Subject: Remote-controlled tracked mower for slopes

Hello,

We look after road embankments and solar parks. Our crews still cut the steep parts with brush cutters, which is slow and has already cost us injuries. We need a remote-controlled mower on tracks, steered by one person who stands about 10 m away. We would take 600 a year for ourselves and our partner firms.

It must work up, down and across slopes of 30 degrees, at 2.5 to 4 km/h. We want a cut at least 500 mm wide. The operator must be able to set its height by radio from 40 mm or lower to 120 mm or higher, and the cut must be even at every setting. Crews work four hours at a stretch; refuelling is fine, but stopping to charge is not.

The mower goes under solar tables whose lower edge is 750 mm above the ground. Our trailer bays take 1,100 mm in length and 1,050 mm in width, and the ramps are rated for 200 kg.

The grass hides stones and stumps. Hitting one must not wreck the cutter or whatever sets its height, and stones must not fly out at people. Blade tips must stay below 96 m/s, the limit in the mower safety standards. If the radio link fails, or somebody presses stop on the machine, the tracks must hold on the slope and the engine or motor that turns the cutter must shut off.

It lives outdoors: wet grass, dust, mud and constant shaking, then a winter in an unheated shed.

To sell it on to our partners we need a works cost of about 3,500 euros. How you build it and where you buy is up to you.

Regards,
Fleet purchasing

**Design reasoning**

## What the slope asks of the drive

At the 200 kg limit, a 30 degree slope pulls back with 981 N. Two 450 W gearmotors at 80 rpm give 54 Nm each. On a 105 mm pitch radius that is 2 x 512 = 1,023 N, which leaves almost nothing for rolling resistance. So I aim well below 200 kg. At 166 kg the slope takes 814 N.

Across the slope, the track centres stand 399 mm from the middle. To roll over at 30 degrees, the centre of gravity would have to be 399 / tan 30 = 691 mm up, which is higher than the whole machine.

## Where the power and the cutter go

| Choice | Taken | Rejected, and why |
|---|---|---|
| Power | Petrol engine turns cutter and generator; electric tracks | All battery: 2 kW for 4 h is 8 kWh. Lead-acid at 38 Wh/kg weighs 210 kg; lithium fits the mass but takes too much of 3,500 euros |
| Deck | Between the tracks | Ahead of them: 839 mm of track plus a 740 mm deck is 1,579 mm, against 1,100 |
| Engine | On the deck, shaft straight down to the blades | On the frame above the tracks: 413 + 263 = 676 mm before any hood, and its belt must follow the moving deck |
| Height setting | Four equal cranks | One hinge at the deck's edge: 80 mm of travel at 370 mm tilts it 12 degrees, or 119 mm across the cut |
| Actuators | Push only | Push-pull: holds the deck down, but a stump then loads rods and cranks |

## Width, from the blades outwards

At 3,200 rpm, 96 m/s allows a 573 mm circle. I take 550 mm, which gives 92 m/s. The deck is 580 mm wide and leaves 12 mm beside the blades. The side plates' inner faces are 642 mm apart, and the inner tension lugs leave the deck 5 mm a side. Tracks 130 mm wide follow, and the outer lugs end at 946 mm.

The two blades swing on bushes, so they fold back from a stone. Skirts, front wall and a rear baffle close the chamber to 7.5 mm below the blades. Rubber flaps hang outside, front and rear.

## Lifting 48 kg and keeping it level

The deck with engine and generator weighs 48 kg, or 471 N. With the deck raised, each crank carries it on an eye 180 mm behind and 53 mm below its pivot. A 50 mm actuator stroke swings the cranks 43 degrees and lowers the deck 109 mm. Tie rods turn the rear cranks with the front ones, and a cross tube keeps both sides in step.

The load is worst fully raised: 471 N x 180 mm / 66 mm = 1,280 N, or 640 N a rod. The actuators give 1,500 N each, and their lead screws hold the height without power. The front wall is turned under as a ramp, so a stump pushes the lowered deck back and up.

## Tracks that stay on and stay tight

Eleven teeth on a 60 mm pitch move 660 mm of track a turn, or 3.2 km/h at 80 rpm. M10 screws at both ends of each idler axle push it along its slots and keep it square. A front idler has 27 mm of take-up beyond its nominal place.

## One closed tube against twist

If the mower stands on two opposite corners, each side plate is turned by up to 407 N x 615 mm = 250 Nm, the two in opposite senses. A 50 x 30 x 4 mm tube between the rear posts takes this at about 27 MPa in its wall. A flat plate 80 mm wide would need to be about 19 mm thick to be as stiff.

Spinning on the spot pushes the frame out of square. At the design load of 57 Nm a sprocket, the tracks pull 543 N in opposite directions, 798 mm apart: 433 Nm. The folded rear member and the cross beam pass this to the rear posts.

## When the radio goes quiet

Without a signal the controller stops the motors, and their spring brakes close. A relay that must be held in earths the ignition when it drops. The stop switch cuts the supply to both.

## Making 600 a year

Press tools for large panels are hard to pay back at this volume and cost, so the body is laser cut, folded and welded.

| Pieces | Material | Process, and what it asks |
|---|---|---|
| Side plates, beams, members, lugs, cranks | S235, 4 to 8 mm | Laser, some folded, MIG weld, powder coat; tabs with play, masked seats |
| Rails, posts, sills, cross beam, cross tube | S235 tube | Saw; open ends or drain holes |
| Deck, baffle, ribs, blade holder | S235, 3 to 6 mm | Laser, deck folded; reliefs at bends |
| Hood, box, lid, covers | DC01, 2 mm | Laser, press brake; clinch nuts, as 2 mm holds no thread |
| Idlers, rollers | Cast iron | Sand cast, turn, zinc; draft, stock on seats |
| Sprockets | Ductile iron | Sand cast, bore, broach, paint |
| Axles, pivot pins, blade adapter, blade bushes | C45 | Turn, harden the bushes, zinc |
| Spacers, pulleys | 11SMnPb30 | Turn, zinc |
| Blades | 42CrMo4 | Laser, harden the edge zones, grind; the eye stays tough |
| Flaps; seals | Natural rubber; foam | Die cut; plain outlines |
| Fan grille | ASA | Injection mould; draft, even walls |
| Relay board | FR4 | Machine placed, varnished |

Engine, generator, gearmotors, tracks, actuators, batteries, controller and radio are bought as complete units. So are bearings, belt, switches and fasteners.

## Order of assembly

1. Weld frame, deck and lid; coat them with seats masked.
2. Fit gearmotors and sprockets, then the wheels with their bearings, axles and tensioners.
3. Pin in cranks, actuators and tie rods.
4. Build up the deck with engine, generator, belt and cutter; raise it into the frame from below and pin it.
5. Lever on the tracks and tension them.
6. Fit the electrics, then lid and hood.

## Check against the brief

| Target | Verdict |
|---|---|
| Cut 500 mm or more | Met: 550 mm |
| Height 40 to 120 mm, even | Met on level ground: 26.5 to 135.5 mm, and equal cranks keep the deck level. To be tested nose up on 30 degrees, where its weight hardly holds it down at the lowest settings |
| 30 degree slopes | To be tested: 1,023 N of pull against 814 N plus rolling; tipping backwards estimated at 42 degrees; grip unknown. The engine maker must confirm lubrication at a steady 30 degrees, or another engine is needed |
| 2.5 to 4 km/h | Met: 3.2 km/h at rated motor speed |
| 1,100 x 1,050 mm, under 750 mm | Met: 930 mm long (941 with the front idlers fully out), 946 wide, 644 high over the throttle lever |
| 200 kg | Met: 166 kg |
| Tips below 96 m/s | Met at 3,200 rpm: 92 m/s. To be tested without load, where the governor must stay below 3,330 rpm |
| Four hours without charging | Missed on long climbs, to be tested in easier work: the generator gives 1 kW; at full drive load, about 1.45 kW, the batteries bridge the gap for about 20 minutes. Climbing half the time takes 2 h x 0.45 kW = 0.9 kWh from them; they hold 0.29 kWh and regain about 0.2 kWh at 3.5 A. Before release the generator must be made to give at least 1.45 kW; its mass, its belt, its fuse and the power left for the cutter have to be worked out |
| Hidden stones and stumps | To be tested forwards. Missed in reverse with the deck lowered: (1,023 N x 162 mm + 471 N x 95 mm) / (2 x 59 mm) is about 1,780 N a rod, against 1,500 N. Fit stronger actuators; a reverse pull low enough for these, about 815 N, couldn't back up 30 degrees |
| No stones thrown out | To be tested with longer flaps: on the raised deck these end about 130 mm above the ground |
| Stop on lost signal or stop switch | To be tested; each brake must hold 814 N x 105 mm / 2 = 43 Nm at its sprocket, and its rating isn't set yet |
| Wet, dust, shaking, winter shed | To be tested; store the batteries charged, as flat ones freeze |
| Steered from 10 m | To be tested: radio range |
| 3,500 euros | Not costed; petrol power, folded sheet and bought units serve it, but quotes and hours have to be added up |

Weak spots, all still open:

- There is no blade brake. The blades coast for an estimated 7 s, longer than the standards for walk-behind mowers allow. Before release the engine needs a flywheel brake that a spring closes whenever the relay or the engine-off switch earths the ignition; its stopping time and the load on the crankshaft key have to be worked out and tested. The model doesn't have this brake yet, and still has the 1 kW generator.
- The chamber has no outlet, so heavy wet growth may pack in it at low settings. If it does, the baffle needs a guarded outlet.
- Push-only rods can't hold the deck down. Nose up on 30 degrees it may ride above its lowest setting. Hold-down springs have to be worked out.
- The side plate is most strained in the 7 mm between slope rail and electrical box, at an estimated 135 MPa when a front idler lifts off. Watch it in the first twist tests, and work out its fatigue life; if that is short, the rail must reach the box.
- The throttle cable passes a window's edge without a grommet; fit one, and inspect its sheath after shaking.
- The sprockets are open and need guards. The electrical box is vented, not sealed: its inlet has a filter, but the fan's outlet has only a slotted grille and needs one too.

design.py (build123d, millimetres) builds the pieces and their assembly, and ends with product, the parts list, where each made piece names the folder of its shop programs. Part 1 of 3:

FILE: design.py
"""Remote-controlled hybrid crawler mower. The hood end (-x) is the front; the deck is drawn fully raised."""
from functools import cache
from math import acos, atan2, copysign, cos, degrees, dist, radians, sin, tan

from build123d import *


# Stock
PLATE, SHEET, DECK_T, LUG_T, CRANK_T = 4, 2, 3, 6, 8
TAB, TAB_PLAY, KEY_PLAY, COVER_PLAY = 20, 0.4, 0.06, 0.4  # the hood's screws draw its flanges out to the side plates; drawn unbent
CLINCH_HOLE, SMALL_CLINCH_HOLE, STANDOFF_HOLE = 8.7, 5.4, 4.2  # self-clinching M6, M4 and M3
KEYS = {5: 2, 6: 2.5, 8: 3}  # DIN 6885: width, and how far the key stands out of its shaft

# Frame: outlines and places are (x, z); a third number is a corner radius; y is counted out from the middle
WALL = 325  # outside of the side plates, set by the 550 cut
INSIDE = WALL - PLATE
NOSE_X, NOSE_R, TAIL_X = -396, 45, 507
ROOF_Z, LID_Z, FLOOR_Z = 587, 511, 331
RIDGE, KNEE, BROW = (-14, ROOF_Z), (144, ROOF_Z), (429, LID_Z)
HOOD_SLOPE, RAIL_SLOPE, PANEL_SLOPE = 19, 20, 37
NOSE = (NOSE_X, ROOF_Z - (RIDGE[0] - NOSE_X) * tan(radians(HOOD_SLOPE)))
TAIL = (TAIL_X, LID_Z - (TAIL_X - BROW[0]) * tan(radians(PANEL_SLOPE)))
LID_X = KNEE[0] + (ROOF_Z - LID_Z) / tan(radians(RAIL_SLOPE))
BAR_LOW, BAR_HIGH = 463, 495
WINDOWS = [
    [(-360, 337, 50), (-89, 337, 2), (-104, 367), (-96, 382), (-84, 383, 8), (70, 421, 12), (70, BAR_LOW, 15), (-270, BAR_LOW, 40), (-360, 431, 10)],
    [(-174, BAR_HIGH, 4), (72, BAR_HIGH, 15), (72, 551, 15), (-20, 551, 20)],
    [(102, BAR_HIGH, 15), (291, BAR_HIGH, 3), (134, 551, 20), (102, 551, 15)],
    [(101, 335, 15), (352, 335, 50), (352, BAR_LOW, 45), (101, BAR_LOW, 15)],
]
RAIL, RAIL_WALL, RAIL_START, SLOPE_RAIL, RAIL_HOLE = 30, 2, -8, 215, 12
MITRE = RAIL / 2 * tan(radians(RAIL_SLOPE / 2))
LEDGE_X, LEDGE_W, LEDGE_Z, LEDGE_TABS = (-262, -30), 30, 329, (-247, -48)
FRONT_TAB, FRONT_MEMBER = (-345, 299), (70, 30)
REAR_TAB, REAR_MEMBER_H, REAR_FLANGE = (359, 311), 79, 30  # the flange is cut back to pass the generator cover
STIFFENER, SILL_X, SILL_Z, DRAIN = (40, 20), -220, 160, (6, 8)  # tubes inside the side plates keep the tracks from splaying
POSTS, POST_L, SILL_L = (-176, 120, REAR_TAB[0] - STIFFENER[0] / 2), LEDGE_Z - SILL_Z - STIFFENER[0] / 2, REAR_TAB[0] - SILL_X
CROSS_BEAM, CROSS_BEAM_WALL = (REAR_FLANGE, 50), 4  # a tube between the rear posts takes the frame's twist on uneven ground
CROSS_BEAM_L = 2 * (INSIDE - STIFFENER[1])

# Running gear
BEAM_OUT, BEAM_LOW, BEAM_TOP, BEAM_HALF, BEAM_END = 447, 80, 152, 312, 349
AXLE_Z, AXLE_D, AXLE_TAP, AXLE_SLOT = 112, 20, 22, (242, 332)
REAR_STOP = 290  # the side plate's rear slot starts here, and keeps the idler off the sprocket
TRACK_Y, TRACK_W, TRACK_LINKS = 399, 130, 32
BAND, CORD, TREAD, HORN = 18, 8, 16, 27
IDLER_D, ROLLER_D, RIM_W, WHEEL_WEB = 156, 134, 24, 12
ROLLER_Z = AXLE_Z - (IDLER_D - ROLLER_D) / 2
FRONT_IDLER, ROLLER, REAR_IDLER = (-295, AXLE_Z), (0, ROLLER_Z), (320, AXLE_Z)
AXLES = (FRONT_IDLER, ROLLER, REAR_IDLER)
BEARING_BORE, BEARING_D, BEARING_W, SPACER, SPACER_D, SPACER_BORE = 25, 47, 12, 24, 30, 20.5  # 6005, with C3 play as both rings sit tight
STUB_D, STUB_L, STUB_LEAD = BEARING_BORE + 0.01, BEARING_W - 1, 0.8  # the outer spacers are pressed into the bearings, and stay with their wheel
SEAT, SEAT_D = SPACER / 2 + BEARING_W, BEARING_D - 0.02
HUB_D, HUB_HALF, HUB_TURNED, LIP_D = 64, SEAT + 5, 12, 41
SHOULDER = SPACER - 0.2  # between the bearings; the second one stops on the centre spacer
COLLAR, CENTRE_NOSE, WASHER_T = (40, 5), 2, 4  # a spacer's collar spreads the bolt's load beside the slot, or centres it in the wheel
LONG_SPACER, SHORT_SPACER = TRACK_Y - SEAT - WALL, BEAM_OUT - PLATE - TRACK_Y - SEAT
AXLE_L = BEAM_OUT - INSIDE - 2  # its bolts draw the beam's leg in onto the spacers
GUSSETS, LUG_X, SCREW_UP = (-150, 0, 150), 209, 15
BLOCK, BLOCK_W, BLOCK_T, BLOCK_REACH, BLOCK_HOLE = (40, 25), 30, 8, 27, 11
DRIVE, TEETH, ROOT_R, TIP_R, SPOKE_AT = (217, 282), 11, 97, 109, 42  # 660 of track a turn: 3.2 km/h at 80 rpm
SPROCKET_W, SPROCKET_HUB, SPROCKET_BORE, SPROCKET_KEY = 15, (52, 32), 20, (6, 12.8)  # DIN 6885 keyway
MOTOR_UP, MOTOR_D = 70, 118
MOTOR_HOLES = [(-34, -41), (34, -41), (-50, 5), (50, 5)]

# Lift
FRONT_PIVOT, REAR_PIVOT = (-286, 315), (30, 315)
ROD_EYE, TUBE_EYE, SPARE_EYE = (-14, 67), (-48, 100), (-29, 51)
DECK_EYE = (180, -53)
PIVOT_D, DECK_PIN_D, LINK_PIN_D, PIN_PLAY, PIN_FIT = 16, 12, 8, 0.2, 0.08
CRANK_Y, OUTER_CRANK_Y = 278, 337.5
BOSS_Y, BOSS_D, BUSH_D, BUSH_L = CRANK_Y + CRANK_T + 1, 30, 20, 35
FRONT_BOSS, REAR_BOSS = OUTER_CRANK_Y - 1 - BOSS_Y, WALL + 0.5 - BOSS_Y
FRONT_GRIP, REAR_GRIP, ANCHOR_GRIP = OUTER_CRANK_Y + LUG_T - CRANK_Y + 1, WALL + 0.5 - CRANK_Y + 1, 28.8
PIN_HEAD, PIN_GROOVE, PIN_TIP = (22, 3), (12, 1.35), 3  # for a DIN 6799 12 clip
SLEEVE_D, SLEEVE_L, SLEEVE_FLOOR, SLEEVE_HOLES = 26, OUTER_CRANK_Y + LUG_T - CRANK_Y - CRANK_T, 10, (8.5, 14)
TUBE_D, TUBE_WALL, TUBE_VENT = 25, 3, 4
ANCHOR, ACTUATOR_Y, STROKE = (-96, 372), 311, 50  # the rods only push, so the lowered deck can swing back and up over what it meets
ROD_PIN = (FRONT_PIVOT[0] + ROD_EYE[0], FRONT_PIVOT[1] + ROD_EYE[1])
TIE_PIN = (REAR_PIVOT[0] + ROD_EYE[0], REAR_PIVOT[1] + ROD_EYE[1])
DECK_PINS = [(x + DECK_EYE[0], z + DECK_EYE[1]) for x, z in (FRONT_PIVOT, REAR_PIVOT)]
REACH = dist(ANCHOR, ROD_PIN)
CAP = REACH - STROKE - 19  # from the anchor pin to the actuator's front end
ACTUATOR_TILT = degrees(atan2(ROD_PIN[1] - ANCHOR[1], ANCHOR[0] - ROD_PIN[0]))
TIE_Y, HANGER_Y = CRANK_Y + CRANK_T / 2, CRANK_Y - 1 - LUG_T

# Deck and cutter
DECK_Z, DECK_FRONT, DECK_REAR, DECK_HALF, SKIRT_Z = 238, -335, 405, 290, 128
LIP_Z, LIP_SLOPE, LIP, FRONT_FLAP_Z = 208, 25, 36, 198
RAMP, CORNER_GAP, BAFFLE_X = 35, 0.5, 335  # front wall, skirts and baffle close the housing to 7.5 below the blades
RIB_H, RIB_Y, CROSS_RIB_X, WELD_RELIEF = 50, 104, -118, 5  # ribs under the engine
FLAP, FLAP_T, FLAP_BOLTS = (570, 80), 4, (-255, -85, 85, 255)
STRIP_W, STRIP_R, STRIP_HOLE = 24, 4, 7
ENGINE_BOLTS = [(101.5 * cos(radians(a)), 101.5 * sin(radians(a))) for a in (60, 180, 300)]  # 203 bolt circle
GENERATOR_X, GENERATOR_BOLTS, GENERATOR_SLOT = 242, (-80, 80), (-23, 13)  # forward to fit the belt, back to take it up
GENERATOR_EAR, GENERATOR_LUG_X, JACK_DEPTH = 68, 326, 34
GUARD_X, GUARD_HALF, GUARD_H, GUARD_FOOT, GUARD_PLAY = (-50, 296), 48, 61, 28, 3
GUARD_STUDS = [(x, y) for x in (GUARD_X[0] - 17, GUARD_X[1] + 17) for y in (-30, 30)]
COVER_X, COVER_HALF, COVER_H, COVER_FOOT = (156, 322), 140, 222, 28
COVER_BOLTS = [(x, s * (COVER_HALF + 17)) for x in (COVER_X[0] + 20, COVER_X[1] - 20) for s in (-1, 1)]
PULLEY_TOP, PULLEY_L, PULLEY_HUB, GROOVE_UP, GROOVE = 222, 24, 10, 15, (9.7, 3, 11)  # SPZ belt groove: mouth, floor, depth
ENGINE_PULLEY, GENERATOR_PULLEY = (74, 25, 8, 15.8), (63, 17, 5, 10.8)  # outside, bore, DIN 6885 keyway
ADAPTER_D, ADAPTER_L, ADAPTER_BOLTS, ADAPTER_TAP = 60, 52, (-22, 22), 18
HOLDER_Z = PULLEY_TOP - PULLEY_L - ADAPTER_L - LUG_T
BLADE_PIVOT, BLADE_L, BLADE_W, BLADE_T, BEVEL, LAND = 160, 113.5, 56, 4, 25, 0.5  # 550 cut
BLADE_BUSH, BLADE_FLANGE, BLADE_BORE, BLADE_SINK = (20, BLADE_T + 0.5), (30, 3), 10.5, 22.4  # for an ISO 10642 M10 head

# Covers and electrics
FLANGE, HOOD_Z, HOOD_SLOT, HOOD_FIELDS = 28, 306, (205, 7.5), (-255, -126)
BOX_FRONT, BOX_REAR = 372, TAIL_X - SHEET - 0.5
TOP_SCREWS, LID_TAIL = [(LID_X + 9, y) for y in (-294, -98, 98, 294)], 16
LID_SCREWS = [(426, 499), (493, 447)]  # far enough from the cheek's edges for clinch nuts
SEAL_T, SEAL_SQUEEZED, SEAL_W, SEAL_HOLE, CHEEK_H = 3, 2, 16, 7, 22  # the lid lies on the side plates' edges, and seals inside them
CHEEK_Y, EAVE_Z = INSIDE - SEAL_SQUEEZED - SHEET, LID_Z - SHEET - SEAL_SQUEEZED
INLET, INLET_CUTOUT = (200, 400), 92  # standard 92 x 92 cut-out of an enclosure filter
FAN, FAN_SIZE, FAN_HOLES, GRILLE_H, GRILLE_WALL = (422, 398), 92, 82.5, 8, 2
SOCKET, SOCKET_HOLES = (402, 469), (-20, 20)
THROTTLE, TIES = (178, 562), (-61, -9, 118, 262)
THROTTLE_PEG, FAR_TIES = (20, -14), (-150, *TIES)
THROTTLE_CABLE, CABLE_PASS = 5, (266, 500)  # its sheathed steel conduit runs aslant through the window's tip, in a wide bend
LAMP_Z, LAMP_BOLTS, LAMP_LEAD = 345, (-160, 160), 120
PANEL_ROW, BUTTONS, STOP_Y, DISPLAY_Y, DISPLAY, AERIAL = 42, (30, 85, 140, 195, 250), -150, -245, (34, 58), (405, -220)
BAY_X, BAY_Z = 440, FLOOR_Z + SHEET
BATTERY, BATTERY_Y, STRAP_BOLTS = (98, 151, 95), (59.5, 210.5), (-35, 305)
STRAP_W, PAD, PAD_SQUEEZED = 30, (25, 280, 10), 6.7
BOARD, BOARD_Y, BOARD_T, STANDOFF = (118, 80), -134, 2.4, 10
BOARD_HOLES, BOARD_HOLE, BOARD_R = [(x, y) for x in (-54, 54) for y in (-35, 35)] + [(25, -35), (-9, 14)], 3.2, 3
PLUG, PLUG_PITCH, RECEIVER_PLUG = (-34.5, -33.5), 5.08, (54, 14)  # first poles; both plugs go in from above
POLES = {"supply": (0, 1), "left actuator": (2, 4), "right actuator": (3, 5), "lamp": (6, 7), "ignition": (8, 9)}
CONTROLLER, CONTROLLER_Y, CONTROLLER_HOLES = (92, 100, 48), -228, [(x, y) for x in (-54, 54) for y in (-35, 35)]
FUSES, FUSES_Y, FUSES_HOLES = (82, 40, 30), -70, [(-49, 0), (49, 0)]
FLOOR_SCREWS = [(BAY_X + x, row + y) for row, holes in ((CONTROLLER_Y, CONTROLLER_HOLES), (FUSES_Y, FUSES_HOLES)) for x, y in holes]
RECEIVER, RECEIVER_AT, RECEIVER_HOLES = (47, 26, 15), (-165, 475), [(-31, 0), (31, 0)]  # on the front wall, where a driver reaches over the rear one
GLANDS = [(-270, 480), (-60, 480), (270, 480)]

SIDES = (-1, 1)
UP = (Align.CENTER, Align.CENTER, Align.MIN)
DOWN = (Align.CENTER, Align.CENTER, Align.MAX)


def sloped(start, slope, along, below=0):
    """The place so far along a line that rises by slope from start, and so far below it."""
    return tuple(Vector(start) + Vector(along, -below).rotate(Axis.Z, slope))[:2]


HOOD_SCREWS = [(NOSE_X + 13, 334), (NOSE_X + 13, 399), *(sloped(RIDGE, HOOD_SLOPE, -56 - 136 * k, 16) for k in range(3))]
THROTTLE_ON_RAIL = sloped((0, 0), RAIL_SLOPE, THROTTLE[0] - KNEE[0], KNEE[1] - THROTTLE[1])
PANEL = Pos(BROW[0], 0, LID_Z) * Rot(0, PANEL_SLOPE, 0) * Pos(PANEL_ROW, 0, 0)
# The two faces of the deck that carry a flap, about their rows of bolts; x runs across, y up and z out
FLAP_SEATS = [
    Plane((DECK_FRONT, 0, FRONT_FLAP_Z), (0, -1, 0), (-1, 0, 0)).location,
    Pos(DECK_REAR - DECK_T / 2, 0, LIP_Z) * Rot(0, -LIP_SLOPE, 0) * Plane((DECK_T / 2, 0, -20), (0, 1, 0), (1, 0, 0)).location,
]


def outline(*corners):
    """A polygon of corners (x, y) or (x, y, radius)."""
    with BuildSketch() as sketch:
        Polygon(*(c[:2] for c in corners), align=None)
        for x, y, r in (c for c in corners if len(c) == 3):
            fillet(sketch.vertices().sort_by_distance((x, y, 0))[0], r)
    return sketch.sketch


def bent(t, *middle, radii=None):
    """The section of a sheet, from the corners of its middle line; the inside radius is t, unless radii gives the middle line's."""
    points = [Vector(p) for p in middle]
    normals = [(b - a).normalized().rotate(Axis.Z, 90) for a, b in zip(points, points[1:])]
    left, right = [], []
    for point, a, b, r in zip(points, normals[:1] + normals, normals + normals[-1:], [0, *(radii or [1.5 * t] * (len(points) - 2)), 0]):
        mitre, shrink = (a + b) / (1 + a.dot(b)) * t / 2, copysign(t / 2, a.cross(b).Z)
        for face, s in ((left, 1), (right, -1)):
            face.append((*tuple(point + mitre * s)[:2], *([r - s * shrink] if r else [])))
    return outline(*left, *reversed(right))


def turned(*profile):
    """A solid of revolution about z, from corners (r, z) or (r, z, radius)."""
    with BuildPart() as part:
        with BuildSketch(Plane.XZ):
            add(outline(*profile))
        revolve(axis=Axis.Z)
    return part.part


def wrap(*wheels):
    """The line of a belt round wheels (centre, radius), which are listed anticlockwise."""
    pairs = list(zip(wheels, wheels[1:] + wheels[:1]))
    normals = [degrees(atan2(b[1] - a[1], b[0] - a[0]) - acos((ra - rb) / dist(a, b))) for (a, ra), (b, rb) in pairs]
    with BuildLine() as line:
        for k, ((a, ra), (b, rb)) in enumerate(pairs):
            CenterArc(a, ra, normals[k - 1], (normals[k] - normals[k - 1]) % 360)
            Line(sloped(a, normals[k], ra), sloped(b, normals[k], rb))
    return line.wire()


# ---------------------------------------------------------------- frame


def under_lid(x, depth=SHEET):
    """The line that runs so far below the lid's top: its place at x on the sloping panel, and its corner at the brow."""
    brow = (BROW[0] - depth * tan(radians(PANEL_SLOPE / 2)), LID_Z - depth)
    return (x, brow[1] - (x - brow[0]) * tan(radians(PANEL_SLOPE))), brow


def make_side_plate(near=True):
    (tail, brow), step, notch = under_lid(BOX_REAR), sloped((LID_X, LID_Z), -RAIL_SLOPE, -1), TAIL[1] - LID_TAIL - 1
    with BuildPart() as part:
        with BuildSketch():
            add(outline((NOSE_X, 278, 6), (-372, 278, 3), (-368, 263, 4), (-333, 263, 4), (-329, 278, 3), (-205, 278, 50), (-205, 205, 40),
                        (-262, BEAM_TOP, 20), (-BEAM_HALF, BEAM_TOP), (-BEAM_HALF, BEAM_LOW), (366, BEAM_LOW, 30), (366, FLOOR_Z, 45),
                        (TAIL_X, FLOOR_Z, 2), (TAIL_X, notch), (BOX_REAR, notch), (*tail, 3), (*brow, 3), (step[0], brow[1]), step,
                        KNEE, RIDGE, (*NOSE, NOSE_R)))
            add(beam_leg())
            add(axle_holes(REAR_STOP), mode=Mode.SUBTRACT)
            for window in WINDOWS:
                add(outline(*window), mode=Mode.SUBTRACT)
            with Locations(ANCHOR):
                Circle(10)
                Circle((LINK_PIN_D + PIN_PLAY) / 2, mode=Mode.SUBTRACT)
            with Locations(DRIVE):
                with Locations((0, MOTOR_UP)):
                    Circle(MOTOR_D / 2 + 2, mode=Mode.SUBTRACT)
                with Locations(*MOTOR_HOLES):
                    Circle(4.5, mode=Mode.SUBTRACT)
            with Locations(FRONT_PIVOT, REAR_PIVOT):
                Circle((BOSS_D + TAB_PLAY) / 2, mode=Mode.SUBTRACT)
            with Locations(*HOOD_SCREWS, *LID_SCREWS):
                Circle(3.5, mode=Mode.SUBTRACT)
            with Locations(*((x, z + PLATE / 2) for x, z in (FRONT_TAB, *((x, LEDGE_Z) for x in LEDGE_TABS)))):
                Rectangle(TAB + TAB_PLAY, PLATE + TAB_PLAY, mode=Mode.SUBTRACT)
            with Locations((REAR_TAB[0] + PLATE / 2, REAR_TAB[1])):
                Rectangle(PLATE + TAB_PLAY, TAB + TAB_PLAY, mode=Mode.SUBTRACT)
            if near:
                with Locations(FAN):  # 92 mm fan
                    Circle(43, mode=Mode.SUBTRACT)
                    with GridLocations(FAN_HOLES, FAN_HOLES, 2, 2):
                        Circle(2.5, mode=Mode.SUBTRACT)
                with Locations(SOCKET):
                    Circle(12, mode=Mode.SUBTRACT)
                    with Locations(*((x, 0) for x in SOCKET_HOLES)):
                        Circle(2, mode=Mode.SUBTRACT)  # M4
                with Locations(THROTTLE):
                    Circle(CLINCH_HOLE / 2, mode=Mode.SUBTRACT)
                    with Locations(THROTTLE_PEG):
                        Circle(2.8, mode=Mode.SUBTRACT)
        extrude(amount=PLATE)
    return part.part


def beam_leg():
    with BuildSketch() as sketch:
        with Locations((0, AXLE_Z)):
            SlotOverall(2 * BEAM_END, 2 * (AXLE_Z - BEAM_LOW))
    return sketch.sketch


def axle_holes(rear_start=AXLE_SLOT[0]):
    with BuildSketch() as sketch:
        for s, start in zip(SIDES, (AXLE_SLOT[0], rear_start)):
            with Locations((s * (start + AXLE_SLOT[1]) / 2, AXLE_Z)):
                SlotOverall(AXLE_SLOT[1] - start, AXLE_D + 0.6)
        with Locations(ROLLER):
            Circle(AXLE_D / 2 + 0.3)
    return sketch.sketch


def make_track_beam():
    top, leg = BEAM_TOP - PLATE / 2, PLATE / 2 - BEAM_OUT
    with BuildPart() as part:
        with BuildSketch(Plane.YZ):
            add(bent(PLATE, (-WALL, top), (leg, top), (leg, BEAM_LOW)))
        extrude(amount=BEAM_HALF, both=True)
        with BuildSketch(Plane.XZ.offset(BEAM_OUT)):
            add(beam_leg())
        extrude(amount=-PLATE)
        with BuildSketch(Plane.XZ.offset(BEAM_OUT)):
            add(axle_holes())
        extrude(amount=-PLATE, mode=Mode.SUBTRACT)
        with BuildSketch(Plane.XY.offset(BEAM_TOP)):
            for x, length in ((-BEAM_HALF, 256), (0, 140), (BEAM_HALF, 256)):
                with Locations((x, -TRACK_Y)):
                    SlotOverall(length, RIM_W + 8)
        extrude(amount=-PLATE, mode=Mode.SUBTRACT)
    return part.part


def make_gusset():
    with BuildPart() as part:
        with BuildSketch():
            add(outline((0, 5), (5, 0), (26, 0), (26, 6, 3), (6, 76, 3), (0, 76)))
        extrude(amount=PLATE)
    return part.part


def make_tension_lug():
    with BuildPart() as part:
        with BuildSketch():
            add(outline((0, -18), (26, -14, 3), (26, 14, 3), (0, 18)))
            with Locations((SCREW_UP + 10, 0)):
                SlotCenterToCenter(20, 11, mode=Mode.SUBTRACT)
        extrude(amount=LUG_T)
    return part.part


def make_rail(length, mitre_at, bolt_at=None):
    """Square tube along x with its top on z = 0, mitred at one end."""
    with BuildPart() as part:
        with BuildSketch(Plane.YZ):
            with Locations((0, -RAIL / 2)):
                RectangleRounded(RAIL, RAIL, 2 * RAIL_WALL)
                RectangleRounded(RAIL - 2 * RAIL_WALL, RAIL - 2 * RAIL_WALL, RAIL_WALL, mode=Mode.SUBTRACT)
        extrude(amount=-mitre_at * length)
        split(bisect_by=Plane((0, 0, 0), z_dir=(-mitre_at, 0, tan(radians(RAIL_SLOPE / 2)))))
        if bolt_at:
            with Locations(Pos(bolt_at[0], 0, bolt_at[1]) * Rot(90, 0, 0)):
                Cylinder(RAIL_HOLE / 2, RAIL, align=UP, mode=Mode.SUBTRACT)  # room for the throttle's nut
    return part.part


def make_top_rail():
    return make_rail(KNEE[0] - RAIL_START, 1)


def make_slope_rail(near=True):
    return make_rail(SLOPE_RAIL, -1, THROTTLE_ON_RAIL if near else None)


def make_stiffener(length, section=STIFFENER, wall=RAIL_WALL):
    """Rectangular tube up z, with a drain hole near each end."""
    with BuildPart() as part:
        with BuildSketch():
            RectangleRounded(*section, 2 * wall)
            offset(amount=-wall, mode=Mode.SUBTRACT)
        extrude(amount=length)
        with Locations(*(Pos(0, 0, z) * Rot(90, 0, 0) for z in (DRAIN[1], length - DRAIN[1]))):
            Hole(DRAIN[0] / 2)
    return part.part


def make_cross_beam():
    return make_stiffener(CROSS_BEAM_L, CROSS_BEAM, CROSS_BEAM_WALL)

def make_ledge():
    with BuildPart() as part:
        with BuildSketch():
            add(outline((LEDGE_X[0], 0), (LEDGE_X[0], LEDGE_W, 8), (LEDGE_X[1], LEDGE_W, 8), (LEDGE_X[1], 0)))
            with Locations(*((x, -PLATE / 2) for x in LEDGE_TABS)):
                Rectangle(TAB, PLATE)
        extrude(amount=PLATE)
    return part.part

def make_actuator_ear():
    foot = LEDGE_Z + PLATE - ANCHOR[1]
    with BuildPart() as part:
        with BuildSketch():
            add(outline((-9.5, foot), (45, foot), (45, foot + 6, 4), (6, 10, 9), (-9.5, 10, 9)))
            Circle((LINK_PIN_D + PIN_PLAY) / 2, mode=Mode.SUBTRACT)
        extrude(amount=PLATE)
    return part.part


def make_front_member():
    half, drop = FRONT_MEMBER[0] / 2, FRONT_MEMBER[1]
    with BuildPart() as part:
        with BuildSketch(Plane.XZ):
            add(bent(PLATE, (half - 5, PLATE / 2), (-half - 5, PLATE / 2), (-half - 5, -drop + PLATE)))
        extrude(amount=INSIDE, both=True)
        Box(TAB, 2 * WALL, PLATE, align=UP)
    return part.part


def make_rear_member():
    """Its top is folded forward and caps both rear posts, so the frame stays square when the tracks pull opposite ways."""
    mid, top, relief, fold = PLATE / 2, LEDGE_Z - REAR_TAB[1], 1.5 * PLATE, INSIDE - STIFFENER[1] - PLATE
    web = [(INSIDE, top - REAR_MEMBER_H), (INSIDE, top - relief), (fold, top - relief, 1.5), (fold, top - PLATE)]
    flange = [(COVER_HALF, -REAR_FLANGE), (fold, -STIFFENER[0]), (INSIDE, -STIFFENER[0]), (INSIDE, -relief), (fold, -relief, 1.5), (fold, -PLATE)]
    with BuildPart() as part:
        with BuildSketch(Plane.XZ):
            add(bent(PLATE, (mid, top - relief), (mid, top + mid), (-relief, top + mid)))
        extrude(amount=fold, both=True)
        with BuildSketch(Plane.YZ):
            add(outline(*((s * y, *rest) for s in SIDES for y, *rest in web[::s])))
            Rectangle(2 * WALL, TAB)
        extrude(amount=PLATE)
        with BuildSketch(Plane((0, 0, top + PLATE), (0, 1, 0), (0, 0, -1))):
            add(outline(*((s * y, *rest) for s in SIDES for y, *rest in flange[::s])))
        extrude(amount=PLATE)
    return part.part


def make_pivot_boss(length):
    with BuildPart() as part:
        Cylinder(BOSS_D / 2, length, align=UP)
        chamfer(part.edges().filter_by(GeomType.CIRCLE), 0.5)
        with Locations((0, 0, length)):
            CounterSinkHole(BUSH_D / 2, BUSH_D / 2 + 0.5, counter_sink_angle=90)
    return part.part


def make_electrical_box():
    mid = SHEET / 2
    with BuildPart() as part:
        with BuildSketch(Plane.XZ):
            add(bent(SHEET, (LID_X, EAVE_Z - mid), (BOX_FRONT + mid, EAVE_Z - mid), (BOX_FRONT + mid, FLOOR_Z + mid),
                     (BOX_REAR - mid, FLOOR_Z + mid), (BOX_REAR - mid, TAIL[1] - 6)))
        extrude(amount=INSIDE, both=True)
        with BuildSketch(Plane.XY.offset(EAVE_Z)):
            with Locations(*TOP_SCREWS):
                Circle(CLINCH_HOLE / 2)
        extrude(amount=-SHEET, mode=Mode.SUBTRACT)
        with BuildSketch(Plane.YZ.offset(BOX_FRONT)):  # glands, receiver and air inlet
            with Locations(*GLANDS):
                Circle(10.3)
            with Locations(RECEIVER_AT), Locations(*RECEIVER_HOLES):
                Circle(SMALL_CLINCH_HOLE / 2)
            with Locations(INLET):
                Rectangle(INLET_CUTOUT, INLET_CUTOUT)
        extrude(amount=SHEET, mode=Mode.SUBTRACT)
        with BuildSketch(Plane.XY.offset(FLOOR_Z)):
            with Locations(*((BAY_X, y) for y in STRAP_BOLTS)):
                Circle(3.3)
            with Locations((BAY_X, BOARD_Y)), Locations(*BOARD_HOLES):
                Circle(STANDOFF_HOLE / 2)
            with Locations(*FLOOR_SCREWS):
                Circle(SMALL_CLINCH_HOLE / 2)
            with Locations(*((BOX_FRONT + 12, s * 290) for s in SIDES)):
                Circle(DRAIN[0] / 2)
        extrude(amount=SHEET, mode=Mode.SUBTRACT)
    return part.part


def side_flanges(start, slope, first, last, screws):
    """Both turned-down edges of the hood, from first to last along a straight stretch of it, with holes for clinch nuts."""
    place = Pos(start[0], 0, start[1]) * Rot(0, -slope, 0)
    edge = INSIDE - COVER_PLAY - SHEET / 2
    with BuildPart() as part:
        with BuildSketch(Plane(place * Plane.YZ.offset(first).location)):
            add(bent(SHEET, (-edge, -FLANGE), (-edge, -SHEET / 2), (edge, -SHEET / 2), (edge, -FLANGE)))
        extrude(amount=last - first)
        with BuildSketch(Plane.XZ):
            with Locations(*screws):
                Circle(CLINCH_HOLE / 2)
        extrude(amount=INSIDE, both=True, mode=Mode.SUBTRACT)
    return part.part


def make_hood():
    mid, turn = SHEET / 2, tan(radians(45 - HOOD_SLOPE / 2))
    with BuildPart() as part:
        with BuildSketch(Plane.XZ):
            add(bent(SHEET, (NOSE_X + mid, HOOD_Z), (NOSE_X + mid, NOSE[1] - mid * turn), sloped(RIDGE, HOOD_SLOPE, -mid, mid),
                     sloped(RIDGE, HOOD_SLOPE, -mid, 14), radii=[NOSE_R - mid, 1.5 * SHEET]))
        extrude(amount=INSIDE - COVER_PLAY - 2 * SHEET, both=True)
        add(side_flanges(NOSE, 90, HOOD_Z - NOSE[1], -NOSE_R * turn - 4, HOOD_SCREWS))
        add(side_flanges(NOSE, HOOD_SLOPE, NOSE_R * turn + 4, dist(NOSE, RIDGE) - 8, HOOD_SCREWS))
        with BuildSketch(Plane(Pos(RIDGE[0], 0, ROOF_Z) * Rot(0, -HOOD_SLOPE, 0))):
            with Locations(*((x, s * 148) for x in HOOD_FIELDS for s in SIDES)), GridLocations(14, 0, 8, 1):
                SlotOverall(*HOOD_SLOT, rotation=90)
        extrude(amount=-SHEET, mode=Mode.SUBTRACT)
        with BuildSketch(Plane.YZ.offset(NOSE_X)):  # lamp bolts and lead
            with Locations(*((y, LAMP_Z) for y in LAMP_BOLTS)):
                Circle(3.3)
            with Locations((LAMP_LEAD, LAMP_Z)):
                Circle(7)
        extrude(amount=SHEET, mode=Mode.SUBTRACT)
    return part.part


def make_lid():
    mid = SHEET / 2
    tail, brow = under_lid(TAIL_X - mid, mid)
    with BuildPart() as part:
        with BuildSketch(Plane.XZ):
            add(bent(SHEET, (LID_X, LID_Z - mid), brow, tail, (TAIL_X - mid, TAIL[1] - LID_TAIL)))
        extrude(amount=WALL, both=True)
        with BuildSketch(Plane.XY.offset(LID_Z)):
            with Locations(*TOP_SCREWS):
                Circle(3.5)
            with Locations(AERIAL):
                Circle(8.3)
        extrude(amount=-SHEET, mode=Mode.SUBTRACT)
        with BuildSketch(Plane(PANEL)):
            with Locations(*((0, y) for y in (*BUTTONS, STOP_Y))):
                Circle(11.25)  # 22 mm panel hole
            with Locations((0, DISPLAY_Y)):
                Rectangle(DISPLAY[0] - 4, DISPLAY[1] - 4)
        extrude(amount=-SHEET, mode=Mode.SUBTRACT)
    return part.part


def cheek_outline():
    front, rear = BOX_FRONT + SHEET + 1, BOX_REAR - SHEET - 0.5
    (tail, brow), (low_tail, low_brow) = under_lid(rear), under_lid(rear, SHEET + CHEEK_H)
    return [(front, low_brow[1], 2), (*low_brow, 5), (*low_tail, 2), (*tail, 1), (*brow, 3), (front, brow[1], 1)]


def make_cheek(t, hole):
    with BuildPart() as part:
        with BuildSketch():
            add(outline(*cheek_outline()))
            with Locations(*LID_SCREWS):
                Circle(hole / 2, mode=Mode.SUBTRACT)
        extrude(amount=t)
    return part.part


def make_lid_cheek():
    return make_cheek(SHEET, CLINCH_HOLE)


def make_side_seal():
    return make_cheek(SEAL_T, SEAL_HOLE)


def make_front_seal():
    return make_unit((2 * INSIDE, SEAL_W, SEAL_T), 1, [(y, 0) for _, y in TOP_SCREWS], SEAL_HOLE)


def make_battery_strap():
    """A pair of arms crosses the middle of each battery, clear of its terminals whichever way round it stands."""
    mid, half, side, top = SHEET / 2, BATTERY[1] + 1.8, BATTERY[0] / 2 + 1.8, BATTERY[2] + PAD_SQUEEZED + SHEET / 2
    reach = (STRAP_BOLTS[1] - STRAP_BOLTS[0]) / 2
    with BuildPart() as part:
        with BuildSketch(Plane.YZ):
            add(bent(SHEET, (-reach - 12, mid), (-half, mid), (-half, top), (half, top), (half, mid), (reach + 12, mid)))
        extrude(amount=STRAP_W / 2, both=True)
        for s in SIDES:
            with BuildSketch(Plane.XZ.offset(s * BATTERY[1] / 2)):
                add(bent(SHEET, (-side, top - 28), (-side, top), (side, top), (side, top - 28)))
            extrude(amount=STRAP_W / 2, both=True)
        with BuildSketch(), GridLocations(0, 2 * reach, 1, 2):  # slots let the legs spread over long cases
            SlotOverall(13, 6.6, rotation=90)
        extrude(amount=SHEET, mode=Mode.SUBTRACT)
    return part.part


def make_grille():
    size, wall = FAN_SIZE + 1, GRILLE_WALL
    with BuildPart() as part:
        with BuildSketch():
            RectangleRounded(size, size, 4)
        extrude(amount=GRILLE_H, taper=2)
        fillet(part.edges().group_by(Axis.Z)[-1], wall)
        with BuildSketch():  # hollow back
            RectangleRounded(size - 2 * wall - 0.5, size - 2 * wall - 0.5, 2)
        extrude(amount=GRILLE_H - wall, taper=2, mode=Mode.SUBTRACT)
        with GridLocations(FAN_HOLES, FAN_HOLES, 2, 2):
            Cone(4, 4.2, GRILLE_H - wall, align=UP)
        fillet(part.faces().filter_by(Axis.Z).sort_by(Axis.Z)[-2].edges(), 0.6)
        with GridLocations(FAN_HOLES, FAN_HOLES, 2, 2):
            Cone(2.45, 2.3, GRILLE_H - wall, align=UP, mode=Mode.SUBTRACT)
            Hole(2.3)
        with BuildSketch(Plane.XY.offset(GRILLE_H)):
            with GridLocations(0, 5, 1, 15):
                SlotOverall(72, 2.8)
        extrude(amount=-wall, taper=2, mode=Mode.SUBTRACT)
    return part.part


# ---------------------------------------------------------------- running gear


def wheel_half(d):
    """Half the cast section of a wheel, from the hub's end to the rim's parting line."""
    r, hub = d / 2, HUB_D / 2
    return [(hub + 2.5, HUB_HALF - HUB_TURNED), (hub + 3, WHEEL_WEB / 2, 4), (r - 10, WHEEL_WEB / 2, 3), (r - 7, RIM_W / 2, 2)]


def make_wheel(d):
    r, hub, seat, floors = d / 2, HUB_D / 2, SEAT_D / 2, (-SPACER / 2, SHOULDER - SPACER / 2)
    half = [(hub - 0.5, HUB_HALF), (hub, HUB_HALF - 0.5), (hub, HUB_HALF - HUB_TURNED), *wheel_half(d), (r - 1, RIM_W / 2), (r, RIM_W / 2 - 1)]
    bore = [(seat + 0.5, -HUB_HALF), (seat, 0.5 - HUB_HALF), (seat, floors[0]), (LIP_D / 2, floors[0]), (LIP_D / 2, floors[1]),
            (seat, floors[1]), (seat, HUB_HALF - 0.5), (seat + 0.5, HUB_HALF)]
    return turned(*bore, *half, *((c[0], -c[1], *c[2:]) for c in reversed(half)))


def make_axle():
    with BuildPart() as part:
        Cylinder(AXLE_D / 2, AXLE_L, align=UP)
        chamfer(part.edges().filter_by(GeomType.CIRCLE), 0.8)
        with Locations(Rot(180, 0, 0), Pos(0, 0, AXLE_L)):
            add(tapped(10, 8.5, AXLE_TAP), mode=Mode.SUBTRACT)
    return part.part


def tapped(d, drill, depth):
    """A blind tapped hole down from z = 0, with the drill's run-on and point."""
    floor = depth + 0.5 * d
    return turned((0, 0), (d / 2, 0), (d / 2, -depth), (drill / 2, -depth), (drill / 2, -floor), (0, -floor - drill / 2 / tan(radians(70))))


def make_spacer(length, nose=0):
    """The centre spacer has a nose under its collar; an outer one has a stub on top, for a 6005 bearing."""
    with BuildPart() as part:
        Cylinder(SPACER_D / 2, length, align=UP)
        with Locations((0, 0, nose)):
            Cylinder(COLLAR[0] / 2, COLLAR[1], align=UP)
        if not nose:
            Cylinder(STUB_D / 2, length + STUB_L, align=UP)
        chamfer(part.edges().group_by(Axis.Z)[0], 0.3)
        chamfer(part.edges().group_by(Axis.Z)[-1], 0.3 if nose else STUB_LEAD)
        Hole(SPACER_BORE / 2)
    return part.part


def make_tension_block():
    """A slice of angle; the axle bolt is on the z axis, and the screw leaves along -x."""
    with BuildPart() as part:
        with Locations((-BLOCK_REACH, 0, 0)):
            Box(BLOCK[0], BLOCK_W, BLOCK_T, align=(Align.MIN, Align.CENTER, Align.MIN))
            Box(BLOCK_T, BLOCK_W, BLOCK[1], align=(Align.MIN, Align.CENTER, Align.MIN))
        Hole(BLOCK_HOLE / 2)
        with Locations(Pos(-BLOCK_REACH, 0, SCREW_UP) * Rot(0, -90, 0)):
            Hole(5, BLOCK_T)  # M10
    return part.part


def sprocket_casting(stock=0):
    """The sprocket as cast, parted at z = 0, with stock on the hub's ends."""
    hub_r, hub_z, half = SPROCKET_HUB[0] / 2, SPROCKET_HUB[1] / 2, SPROCKET_W / 2
    with BuildSketch() as window:
        Circle(73)
        Circle(36, mode=Mode.SUBTRACT)
        Polygon((10, 0), sloped((10, 0), -49, 130), sloped((10, 0), 49, 130), align=None, mode=Mode.INTERSECT)
        fillet([v for v in window.vertices() if abs(v.Y) > 1], 11)
    with BuildPart() as part:
        add(turned((0, 0), (ROOT_R, 0), (ROOT_R - 0.3, half), (86, half, 3), (76, 4, 3), (hub_r + 0.5, 4, 4),
                   (hub_r - stock * 0.5 / (hub_z - 4), hub_z + stock), (0, hub_z + stock)))
        with BuildSketch():
            with PolarLocations(0, TEETH, start_angle=-90):
                add(outline((ROOT_R - 5, -15), (TIP_R, -7, 3), (TIP_R, 7, 3), (ROOT_R - 5, 15)))
        extrude(amount=half, taper=2)
        with BuildSketch(Plane.XY.offset(4)):
            with PolarLocations(0, 3, start_angle=SPOKE_AT - 60):
                add(window.sketch)
        extrude(amount=-4, taper=3, mode=Mode.SUBTRACT)
        mirror(about=Plane.XY)
    return part.part


def keyed_bore(d, width, to):
    with BuildSketch() as sketch:
        Circle(d / 2)
        Rectangle(to, width + KEY_PLAY, align=(Align.MIN, Align.CENTER))
    return sketch.sketch


def make_sprocket():
    with BuildPart() as part:
        add(sprocket_casting())
        with BuildSketch():
            add(keyed_bore(SPROCKET_BORE, *SPROCKET_KEY))
        extrude(amount=SPROCKET_HUB[1], both=True, mode=Mode.SUBTRACT)
    return part.part


def make_track():
    def loop(out):
        return wrap((DRIVE, ROOT_R + out), (FRONT_IDLER, IDLER_D / 2 + out), (REAR_IDLER, IDLER_D / 2 + out))

    half, top = TRACK_W / 2, BAND - CORD + TREAD
    with BuildPart() as link:  # one pitch: x along the track, y inward from the cords
        for z, x, length in ((13, -3, 24), (37, 3, half - 37)):
            with BuildSketch(Plane.XY.offset(z)):
                Polygon((x - 18, -3), (x - 8, -top), (x + 8, -top), (x + 18, -3), align=None)
            extrude(amount=length)
        split(bisect_by=Plane((0, CORD - BAND, half - 0.5), z_dir=(0, 0.6, -1)))
        with BuildSketch(Plane.ZX.offset(CORD - 3)):
            with Locations((21.5, 0)):
                Rectangle(16, 25)
        with BuildSketch(Plane.ZX.offset(CORD + HORN)):
            with Locations((19.5, 0)):
                Rectangle(7, 9)
        loft()
        mirror(about=Plane.XY)
    cords = loop(CORD)
    start = cords.param_at_point((DRIVE[0], DRIVE[1] + ROOT_R + CORD, 0))
    spots = [(start + k / 2 / TRACK_LINKS) % 1 for k in range(2 * TRACK_LINKS)]
    places = [Plane(cords @ u, cords % u, (0, 0, 1)).location for u in spots]
    with BuildPart() as part:
        extrude(Face(loop(BAND), [loop(0)]), amount=half, both=True)
        chamfer([e for end in part.faces().filter_by(Axis.Z) for e in end.inner_wires()[0].edges()], 9, 9)
        with Locations(*places[::2]):
            add(link.part)
        with Locations(*places[1::2]):
            Box(34, 2 * BAND, SPROCKET_W + 2, mode=Mode.SUBTRACT)
        split(bisect_by=Plane.ZX)  # the ground flattens the lugs
    return part.part


def make_gearmotor():
    """Its flange lies on z = 0, and the output shaft is on the z axis."""
    with BuildPart() as part:
        with BuildSketch():
            add(outline((-42, -50, 8), (42, -50, 8), (58, -24, 10), (60, 14, 8), (45, 50), (-45, 50), (-60, 14, 8), (-58, -24, 10)))
        extrude(amount=12)
        with BuildSketch():
            add(Face(wrap(((0, 0), 38), ((0, MOTOR_UP), 20))))
        extrude(amount=28)
        Cylinder(22, TRACK_Y - SPROCKET_HUB[1] / 2 - WALL - 6, align=UP)
        with Locations((0, MOTOR_UP, 0)):
            add(turned((0, 5), (MOTOR_D / 2, 5, 2), (MOTOR_D / 2, -108, 3), (45, -108), (45, -132, 6), (0, -132)))
        with Locations(*((x, y, 12) for x, y in ((-47, -25), (47, -25), (-36, 42), (36, 42)))):
            Cylinder(4, 3, align=UP)
        with Locations(*((x, y, 12) for x, y in MOTOR_HOLES)):
            Hole(4, 12)  # M8
        with Locations((0, 0, 20)):
            Cylinder(12.55, 60, align=UP, mode=Mode.SUBTRACT)
    return part.part


def make_shaft(journal, inside, d, length, key, key_l, stud=0):
    """The output shaft of a bought unit, along +z from its shoulder."""
    with BuildPart() as part:
        Cylinder(journal / 2, inside, align=DOWN)
        Cylinder(d / 2 - 0.01, length, align=UP)
        with Locations((d / 2 + KEYS[key] - key_height(key), 0, length / 2)):
            Box(key, key, key_l, align=(Align.MIN, Align.CENTER, Align.CENTER), mode=Mode.SUBTRACT)
        with Locations((0, 0, length)):
            if stud:
                Cylinder(6, stud, align=UP)  # M12
            else:
                Hole(5, 30)  # M10
    return part.part


def key_height(width):
    return min(width, 7)


def make_key(d, width, shaft_l, length):
    with BuildPart() as part:
        with Locations((d / 2 + KEYS[width], 0, shaft_l / 2)):
            Box(key_height(width), width, length, align=(Align.MAX, Align.CENTER, Align.CENTER))
    return part.part


# ---------------------------------------------------------------- lift


def make_outer_crank():
    with BuildPart() as part:
        with BuildSketch():
            add(outline((-9, -16, 14), (28, -16, 12), (36, 1, 4), (0, 45, 15), (2, 77, 13), (-27, 84, 12), (-32, 124, 17), (-75, 111, 17)))
            for at, d in (((0, 0), PIVOT_D), (ROD_EYE, LINK_PIN_D + PIN_PLAY), (SPARE_EYE, LINK_PIN_D + PIN_PLAY), (TUBE_EYE, SLEEVE_D + TAB_PLAY)):
                with Locations(at):
                    Circle(d / 2, mode=Mode.SUBTRACT)
        extrude(amount=LUG_T)
    return part.part


def make_bell_crank(front):
    arms = [(DECK_EYE, 32), (ROD_EYE, 26)] + [(TUBE_EYE, 38)] * front
    eyes = [((0, 0), PIVOT_D), (DECK_EYE, DECK_PIN_D + PIN_PLAY), (ROD_EYE, LINK_PIN_D + PIN_PLAY)] + [(TUBE_EYE, 8)] * front
    with BuildPart() as part:
        with BuildSketch():
            for end, width in arms:
                add(Face(wrap(((0, 0), 21), (end, width / 2))))
            add(outline((0, 0), (DECK_EYE[0] / 3, DECK_EYE[1] / 3), (ROD_EYE[0] * 0.7, ROD_EYE[1] * 0.7)))
            for at, d in eyes:
                with Locations(at):
                    Circle(d / 2, mode=Mode.SUBTRACT)
        extrude(amount=CRANK_T)
    return part.part


def make_cross_tube():
    with BuildPart() as part:
        Cylinder(TUBE_D / 2, 2 * CRANK_Y)
        Hole(TUBE_D / 2 - TUBE_WALL)
        with Locations(Rot(90, 0, 0)):
            Cylinder(TUBE_VENT / 2, TUBE_D, align=UP, mode=Mode.SUBTRACT)  # vent
    return part.part


def make_crank_sleeve():
    with BuildPart() as part:
        Cylinder(SLEEVE_D / 2, SLEEVE_L, align=UP)
        chamfer(part.edges().filter_by(GeomType.CIRCLE), 0.5)
        with Locations((0, 0, SLEEVE_L)):
            CounterBoreHole(SLEEVE_HOLES[0] / 2, SLEEVE_HOLES[1] / 2, SLEEVE_L - SLEEVE_FLOOR)
    return part.part


def make_pin(d, grip, head=PIN_HEAD, groove=PIN_GROOVE):
    """A headed pin with a clip groove; the shank points down from z = 0."""
    r, root, end = (d - PIN_FIT) / 2, groove[0] / 2, -grip - groove[1] - PIN_TIP
    return turned((0, head[1]), (head[0] / 2 - 0.5, head[1]), (head[0] / 2, head[1] - 0.5), (head[0] / 2, 0), (r, 0), (r, -grip), (root, -grip),
                  (root, -grip - groove[1]), (r, -grip - groove[1]), (r, end + 0.8), (r - 0.8, end), (0, end))

def make_actuator():
    """It points along -x from its anchor pin; y is up."""
    with BuildPart() as part:
        with BuildSketch(Plane.YZ.offset(-11)):
            with Locations((19, 0)):
                RectangleRounded(76, 40, 12)
        extrude(amount=-22)
        with BuildSketch(Plane.YZ.offset(-33)) as tube:
            Rectangle(36, 36)
            chamfer(tube.vertices(), 8)
        extrude(amount=43 - CAP)
        with BuildSketch(Plane.YZ.offset(-CAP)):
            RectangleRounded(38, 37, 10)
        extrude(amount=10)
        with Locations(Pos(-33, 38, 0) * Rot(0, -90, 0)):
            add(turned((0, 0), (18.5, 0), (18.5, 6), (18, 6), (18, 72, 3), (7, 72), (7, 75), (0, 75)))
        with Locations(Plane.YZ.offset(-11)), Locations((-12, 0)), GridLocations(0, 22, 1, 2):  # gearbox screws
            Cylinder(3, 1.5, align=UP)
        with Locations(*(Pos(-39, 14, s * 14) * Rot(-90 + 45 * s, 0, 0) for s in SIDES)):  # tube screws
            Cylinder(3.5, 4)
        with BuildSketch():
            add(outline((-11, -9), (9, -9, 8), (9, 9, 8), (-11, 9)))
            Circle(LINK_PIN_D / 2 + 0.05, mode=Mode.SUBTRACT)
        extrude(amount=9.5, both=True)
        with Locations(Pos(-CAP, 0, 0) * Rot(0, 90, 0)):
            add(turned((0, 0), (10.05, 0), (10.05, 25), (13, 25), (13, 40 + STROKE), (0, 40 + STROKE)), mode=Mode.SUBTRACT)
    return part.part


def make_actuator_rod():
    with BuildPart() as part:
        with Locations(Pos(-CAP, 0, 0) * Rot(0, 90, 0)):
            add(turned((0, CAP - REACH - 9), (10, CAP - REACH - 9, 2), (10, 25), (12.95, 25), (12.95, 40), (0, 40)))
        with Locations((-REACH, 0, 0)):
            Hole(LINK_PIN_D / 2 + 0.05)
    return part.part


def make_clevis():
    """DIN 71752 G8 x 32; its pin is on the z axis, and its rod leaves along +x."""
    with BuildPart() as part:
        with BuildSketch():
            add(outline((-10, -8, 7), (38, -8), (38, 8), (-10, 8, 7)))
            Circle(LINK_PIN_D / 2 + 0.02, mode=Mode.SUBTRACT)
        extrude(amount=8, both=True)
        Box(64, 16, CRANK_T + 0.3, mode=Mode.SUBTRACT)
        with Locations(Pos(48, 0, 0) * Rot(0, 90, 0)):
            Cylinder(7, 10, align=DOWN)
            Hole(4, 16)  # M8
    return part.part


# ---------------------------------------------------------------- deck and cutter


def make_deck():
    mid = DECK_T / 2
    top, edge, front, lip, below_bends = DECK_Z - mid, DECK_HALF - mid, DECK_FRONT + mid, (DECK_REAR - mid, LIP_Z), DECK_Z - 3 * DECK_T
    with BuildPart() as part:
        with BuildSketch(Plane.YZ.offset(DECK_FRONT + 2 * DECK_T)):
            add(bent(DECK_T, (-edge, below_bends), (-edge, top), (edge, top), (edge, below_bends)))
        extrude(amount=DECK_REAR - DECK_FRONT - 4 * DECK_T)
        with BuildSketch(*(Plane.XZ.offset(s * edge) for s in SIDES)):  # skirts, sloped at both ends
            add(outline((DECK_FRONT, below_bends), (DECK_FRONT, SKIRT_Z + RAMP - 1), (DECK_FRONT + RAMP - 1, SKIRT_Z, 10),
                        (BAFFLE_X + 10, SKIRT_Z, 10), (DECK_REAR, SKIRT_Z + RAMP, 10), (DECK_REAR, below_bends)))
        extrude(amount=mid, both=True)
        with BuildSketch(Plane.XZ):
            add(bent(DECK_T, (front, below_bends), (front, top), (lip[0], top), lip, sloped(lip, LIP_SLOPE - 90, LIP)))
        extrude(amount=DECK_HALF - 2 * DECK_T, both=True)
        with BuildSketch(Plane.XZ):  # front wall, turned under as a ramp; its corners are welded to the skirts
            add(bent(DECK_T, (front, below_bends), (front, SKIRT_Z + RAMP), (front + RAMP - 1, SKIRT_Z + 1)))
        extrude(amount=DECK_HALF - DECK_T - CORNER_GAP, both=True)
        with BuildSketch(Plane.XY.offset(DECK_Z)):
            Circle(26)
            with Locations(*ENGINE_BOLTS):
                Circle(4.5)
            with Locations((GENERATOR_X + sum(GENERATOR_SLOT) / 2, 0)):
                SlotCenterToCenter(GENERATOR_SLOT[1] - GENERATOR_SLOT[0], 30)
                with Locations(*((0, y) for y in GENERATOR_BOLTS)):
                    SlotCenterToCenter(GENERATOR_SLOT[1] - GENERATOR_SLOT[0], 11)
            with Locations(*COVER_BOLTS):
                Circle(3.3)
            with Locations(*GUARD_STUDS):
                Circle(3)
        extrude(amount=-DECK_T, mode=Mode.SUBTRACT)
        with Locations(*FLAP_SEATS), Locations(*((x, 0) for x in FLAP_BOLTS)):
            Hole(3.3, DECK_T)
    return part.part


def make_web(length, depth, t):
    """A plate that hangs from y = 0; its top corners clear bends and welds."""
    with BuildPart() as part:
        with BuildSketch() as sketch:
            Rectangle(length, depth, align=(Align.CENTER, Align.MAX))
            chamfer(sketch.vertices().group_by(Axis.Y)[-1], WELD_RELIEF)
        extrude(amount=t)
    return part.part


def make_baffle():
    return make_web(2 * (DECK_HALF - DECK_T - CORNER_GAP), DECK_Z - DECK_T - SKIRT_Z, DECK_T)


def make_deck_rib():
    return make_web(BAFFLE_X - DECK_FRONT - DECK_T - CORNER_GAP, RIB_H, PLATE)


def make_cross_rib():
    return make_web(2 * RIB_Y, RIB_H, PLATE)


def make_belt_guard():
    """A pan round the belt and both pulleys; its feet lie against the deck, at z = 0."""
    mid = SHEET / 2
    front, rear, side, floor = GUARD_X[0] + mid, GUARD_X[1] - mid, GUARD_HALF - mid, mid - GUARD_H
    with BuildPart() as part:
        with BuildSketch(Plane.XZ):
            add(bent(SHEET, (front - GUARD_FOOT, -mid), (front, -mid), (front, floor), (rear, floor), (rear, -mid), (rear + GUARD_FOOT, -mid)))
        extrude(amount=GUARD_HALF - 2 * SHEET, both=True)
        with BuildSketch(Plane.YZ.offset(GUARD_X[0] + 2 * SHEET)):
            add(bent(SHEET, (-side, -mid), (-side, floor), (side, floor), (side, -mid)))
        extrude(amount=GUARD_X[1] - GUARD_X[0] - 4 * SHEET)
        with Locations(*(((front + rear) / 2, s * side, -mid) for s in SIDES)):  # the sides close the corners
            Box(GUARD_X[1] - GUARD_X[0], SHEET, GUARD_H - mid - 3 * SHEET, align=DOWN)
        Hole(ADAPTER_D / 2 + GUARD_PLAY)
        with Locations(*GUARD_STUDS):
            Hole(4)
    return part.part


def make_hanger():
    foot = DECK_Z - DECK_PINS[0][1]
    with BuildPart() as part:
        with BuildSketch():
            add(outline((-30, foot), (30, foot), (30, foot + 5), (10, 15, 14), (-10, 15, 14), (-30, foot + 5)))
            Circle((DECK_PIN_D + PIN_PLAY) / 2, mode=Mode.SUBTRACT)
        extrude(amount=LUG_T)
    return part.part


def make_strip(width, t):
    with BuildPart() as part:
        with BuildSketch():
            with Locations((0, (STRIP_W - width) / 2)):
                RectangleRounded(FLAP[0], width, STRIP_R)
            with Locations(*((x, 0) for x in FLAP_BOLTS)):
                Circle(STRIP_HOLE / 2, mode=Mode.SUBTRACT)
        extrude(amount=t)
    return part.part


def make_flap():
    return make_strip(FLAP[1], FLAP_T)


def make_flap_strip():
    return make_strip(STRIP_W, DECK_T)


def make_generator_cover():
    mid, side, top, foot = SHEET / 2, COVER_HALF - SHEET / 2, COVER_H - SHEET / 2, COVER_HALF + COVER_FOOT
    with BuildPart() as part:
        with BuildSketch(Plane.YZ.offset(COVER_X[0])):
            add(bent(SHEET, (-foot, mid), (-side, mid), (-side, top), (side, top), (side, mid), (foot, mid)))
        extrude(amount=COVER_X[1] - COVER_X[0])
        with BuildSketch(Plane.XZ):
            with Locations((sum(COVER_X) / 2, 160)), GridLocations(80, 12.5, 2, 5):
                SlotOverall(49, 7)
        extrude(amount=COVER_HALF, both=True, mode=Mode.SUBTRACT)
        with Locations(*((x, y, SHEET) for x, y in COVER_BOLTS)):
            Hole(3.5, SHEET)
    return part.part


def pulley_profile(d, bore):
    r, hub, (mouth, floor, depth) = d / 2, bore / 2 + PULLEY_HUB, GROOVE
    back = 2 * GROOVE_UP - PULLEY_L
    return [(hub - 0.5, 0), (hub, 0.5), (hub, back), (r - 0.5, back), (r, back + 0.5), (r, GROOVE_UP - mouth / 2), (r - depth, GROOVE_UP - floor / 2),
            (r - depth, GROOVE_UP + floor / 2), (r, GROOVE_UP + mouth / 2), (r, PULLEY_L - 0.5), (r - 0.5, PULLEY_L)]


def make_pulley(d, bore, *keyway):
    with BuildPart() as part:
        add(turned((0, 0), *pulley_profile(d, bore), (0, PULLEY_L)))
        with BuildSketch():
            add(keyed_bore(bore, *keyway))
        extrude(amount=PULLEY_L, mode=Mode.SUBTRACT)
    return part.part


def make_belt():
    def loop(out):
        return wrap(((0, 0), ENGINE_PULLEY[0] / 2 + out), ((GENERATOR_X, 0), GENERATOR_PULLEY[0] / 2 + out))

    mouth, floor, depth = GROOVE
    with BuildPart() as part:
        extrude(Face(loop(0), [loop(-8)]), amount=mouth / 2, both=True)
        for end in (0, -1):
            face = part.faces().sort_by(Axis.Z)[end]
            chamfer(face.inner_wires()[0].edges(), 7.9, 8 * (mouth - floor) / 2 / depth, reference=face)
    return part.part


def make_blade_adapter():
    with BuildPart() as part:
        Cylinder(ADAPTER_D / 2, ADAPTER_L, align=UP)
        chamfer(part.edges().filter_by(GeomType.CIRCLE), 0.5)
        with BuildSketch():
            add(keyed_bore(*ENGINE_PULLEY[1:]))
        extrude(amount=ADAPTER_L, mode=Mode.SUBTRACT)
        with Locations(*(Pos(0, y, 0) * Rot(180, 0, 0) for y in ADAPTER_BOLTS)):
            add(tapped(8, 6.8, ADAPTER_TAP), mode=Mode.SUBTRACT)
    return part.part


def make_blade_holder():
    tip = BLADE_PIVOT + 22
    with BuildPart() as part:
        with BuildSketch():
            add(outline((-tip, -21, 18), (0, -38, 100), (tip, -21, 18), (tip, 21, 18), (0, 38, 100), (-tip, 21, 18)))
            Circle(5.25, mode=Mode.SUBTRACT)
            with Locations(*((0, y) for y in ADAPTER_BOLTS)):
                Circle(4.25, mode=Mode.SUBTRACT)
            with GridLocations(2 * BLADE_PIVOT, 0, 2, 1):
                Circle(5, mode=Mode.SUBTRACT)  # M10
        extrude(amount=LUG_T)
    return part.part


def blade_blank():
    half = BLADE_W / 2
    with BuildPart() as part:
        with BuildSketch():
            add(outline((-24, -22, 21), (25, -22, 10), (40, -half), (BLADE_L, -half), (BLADE_L, half), (40, half), (25, 22, 10), (-24, 22, 21)))
            Circle(BLADE_BUSH[0] / 2 + 0.2, mode=Mode.SUBTRACT)
        extrude(amount=BLADE_T)
    return part.part


def make_blade():
    with BuildPart() as part:
        add(blade_blank())
        for s in SIDES:
            split(bisect_by=Plane((0, s * BLADE_W / 2, LAND), z_dir=(0, -s * tan(radians(BEVEL)), -1)))
    return part.part
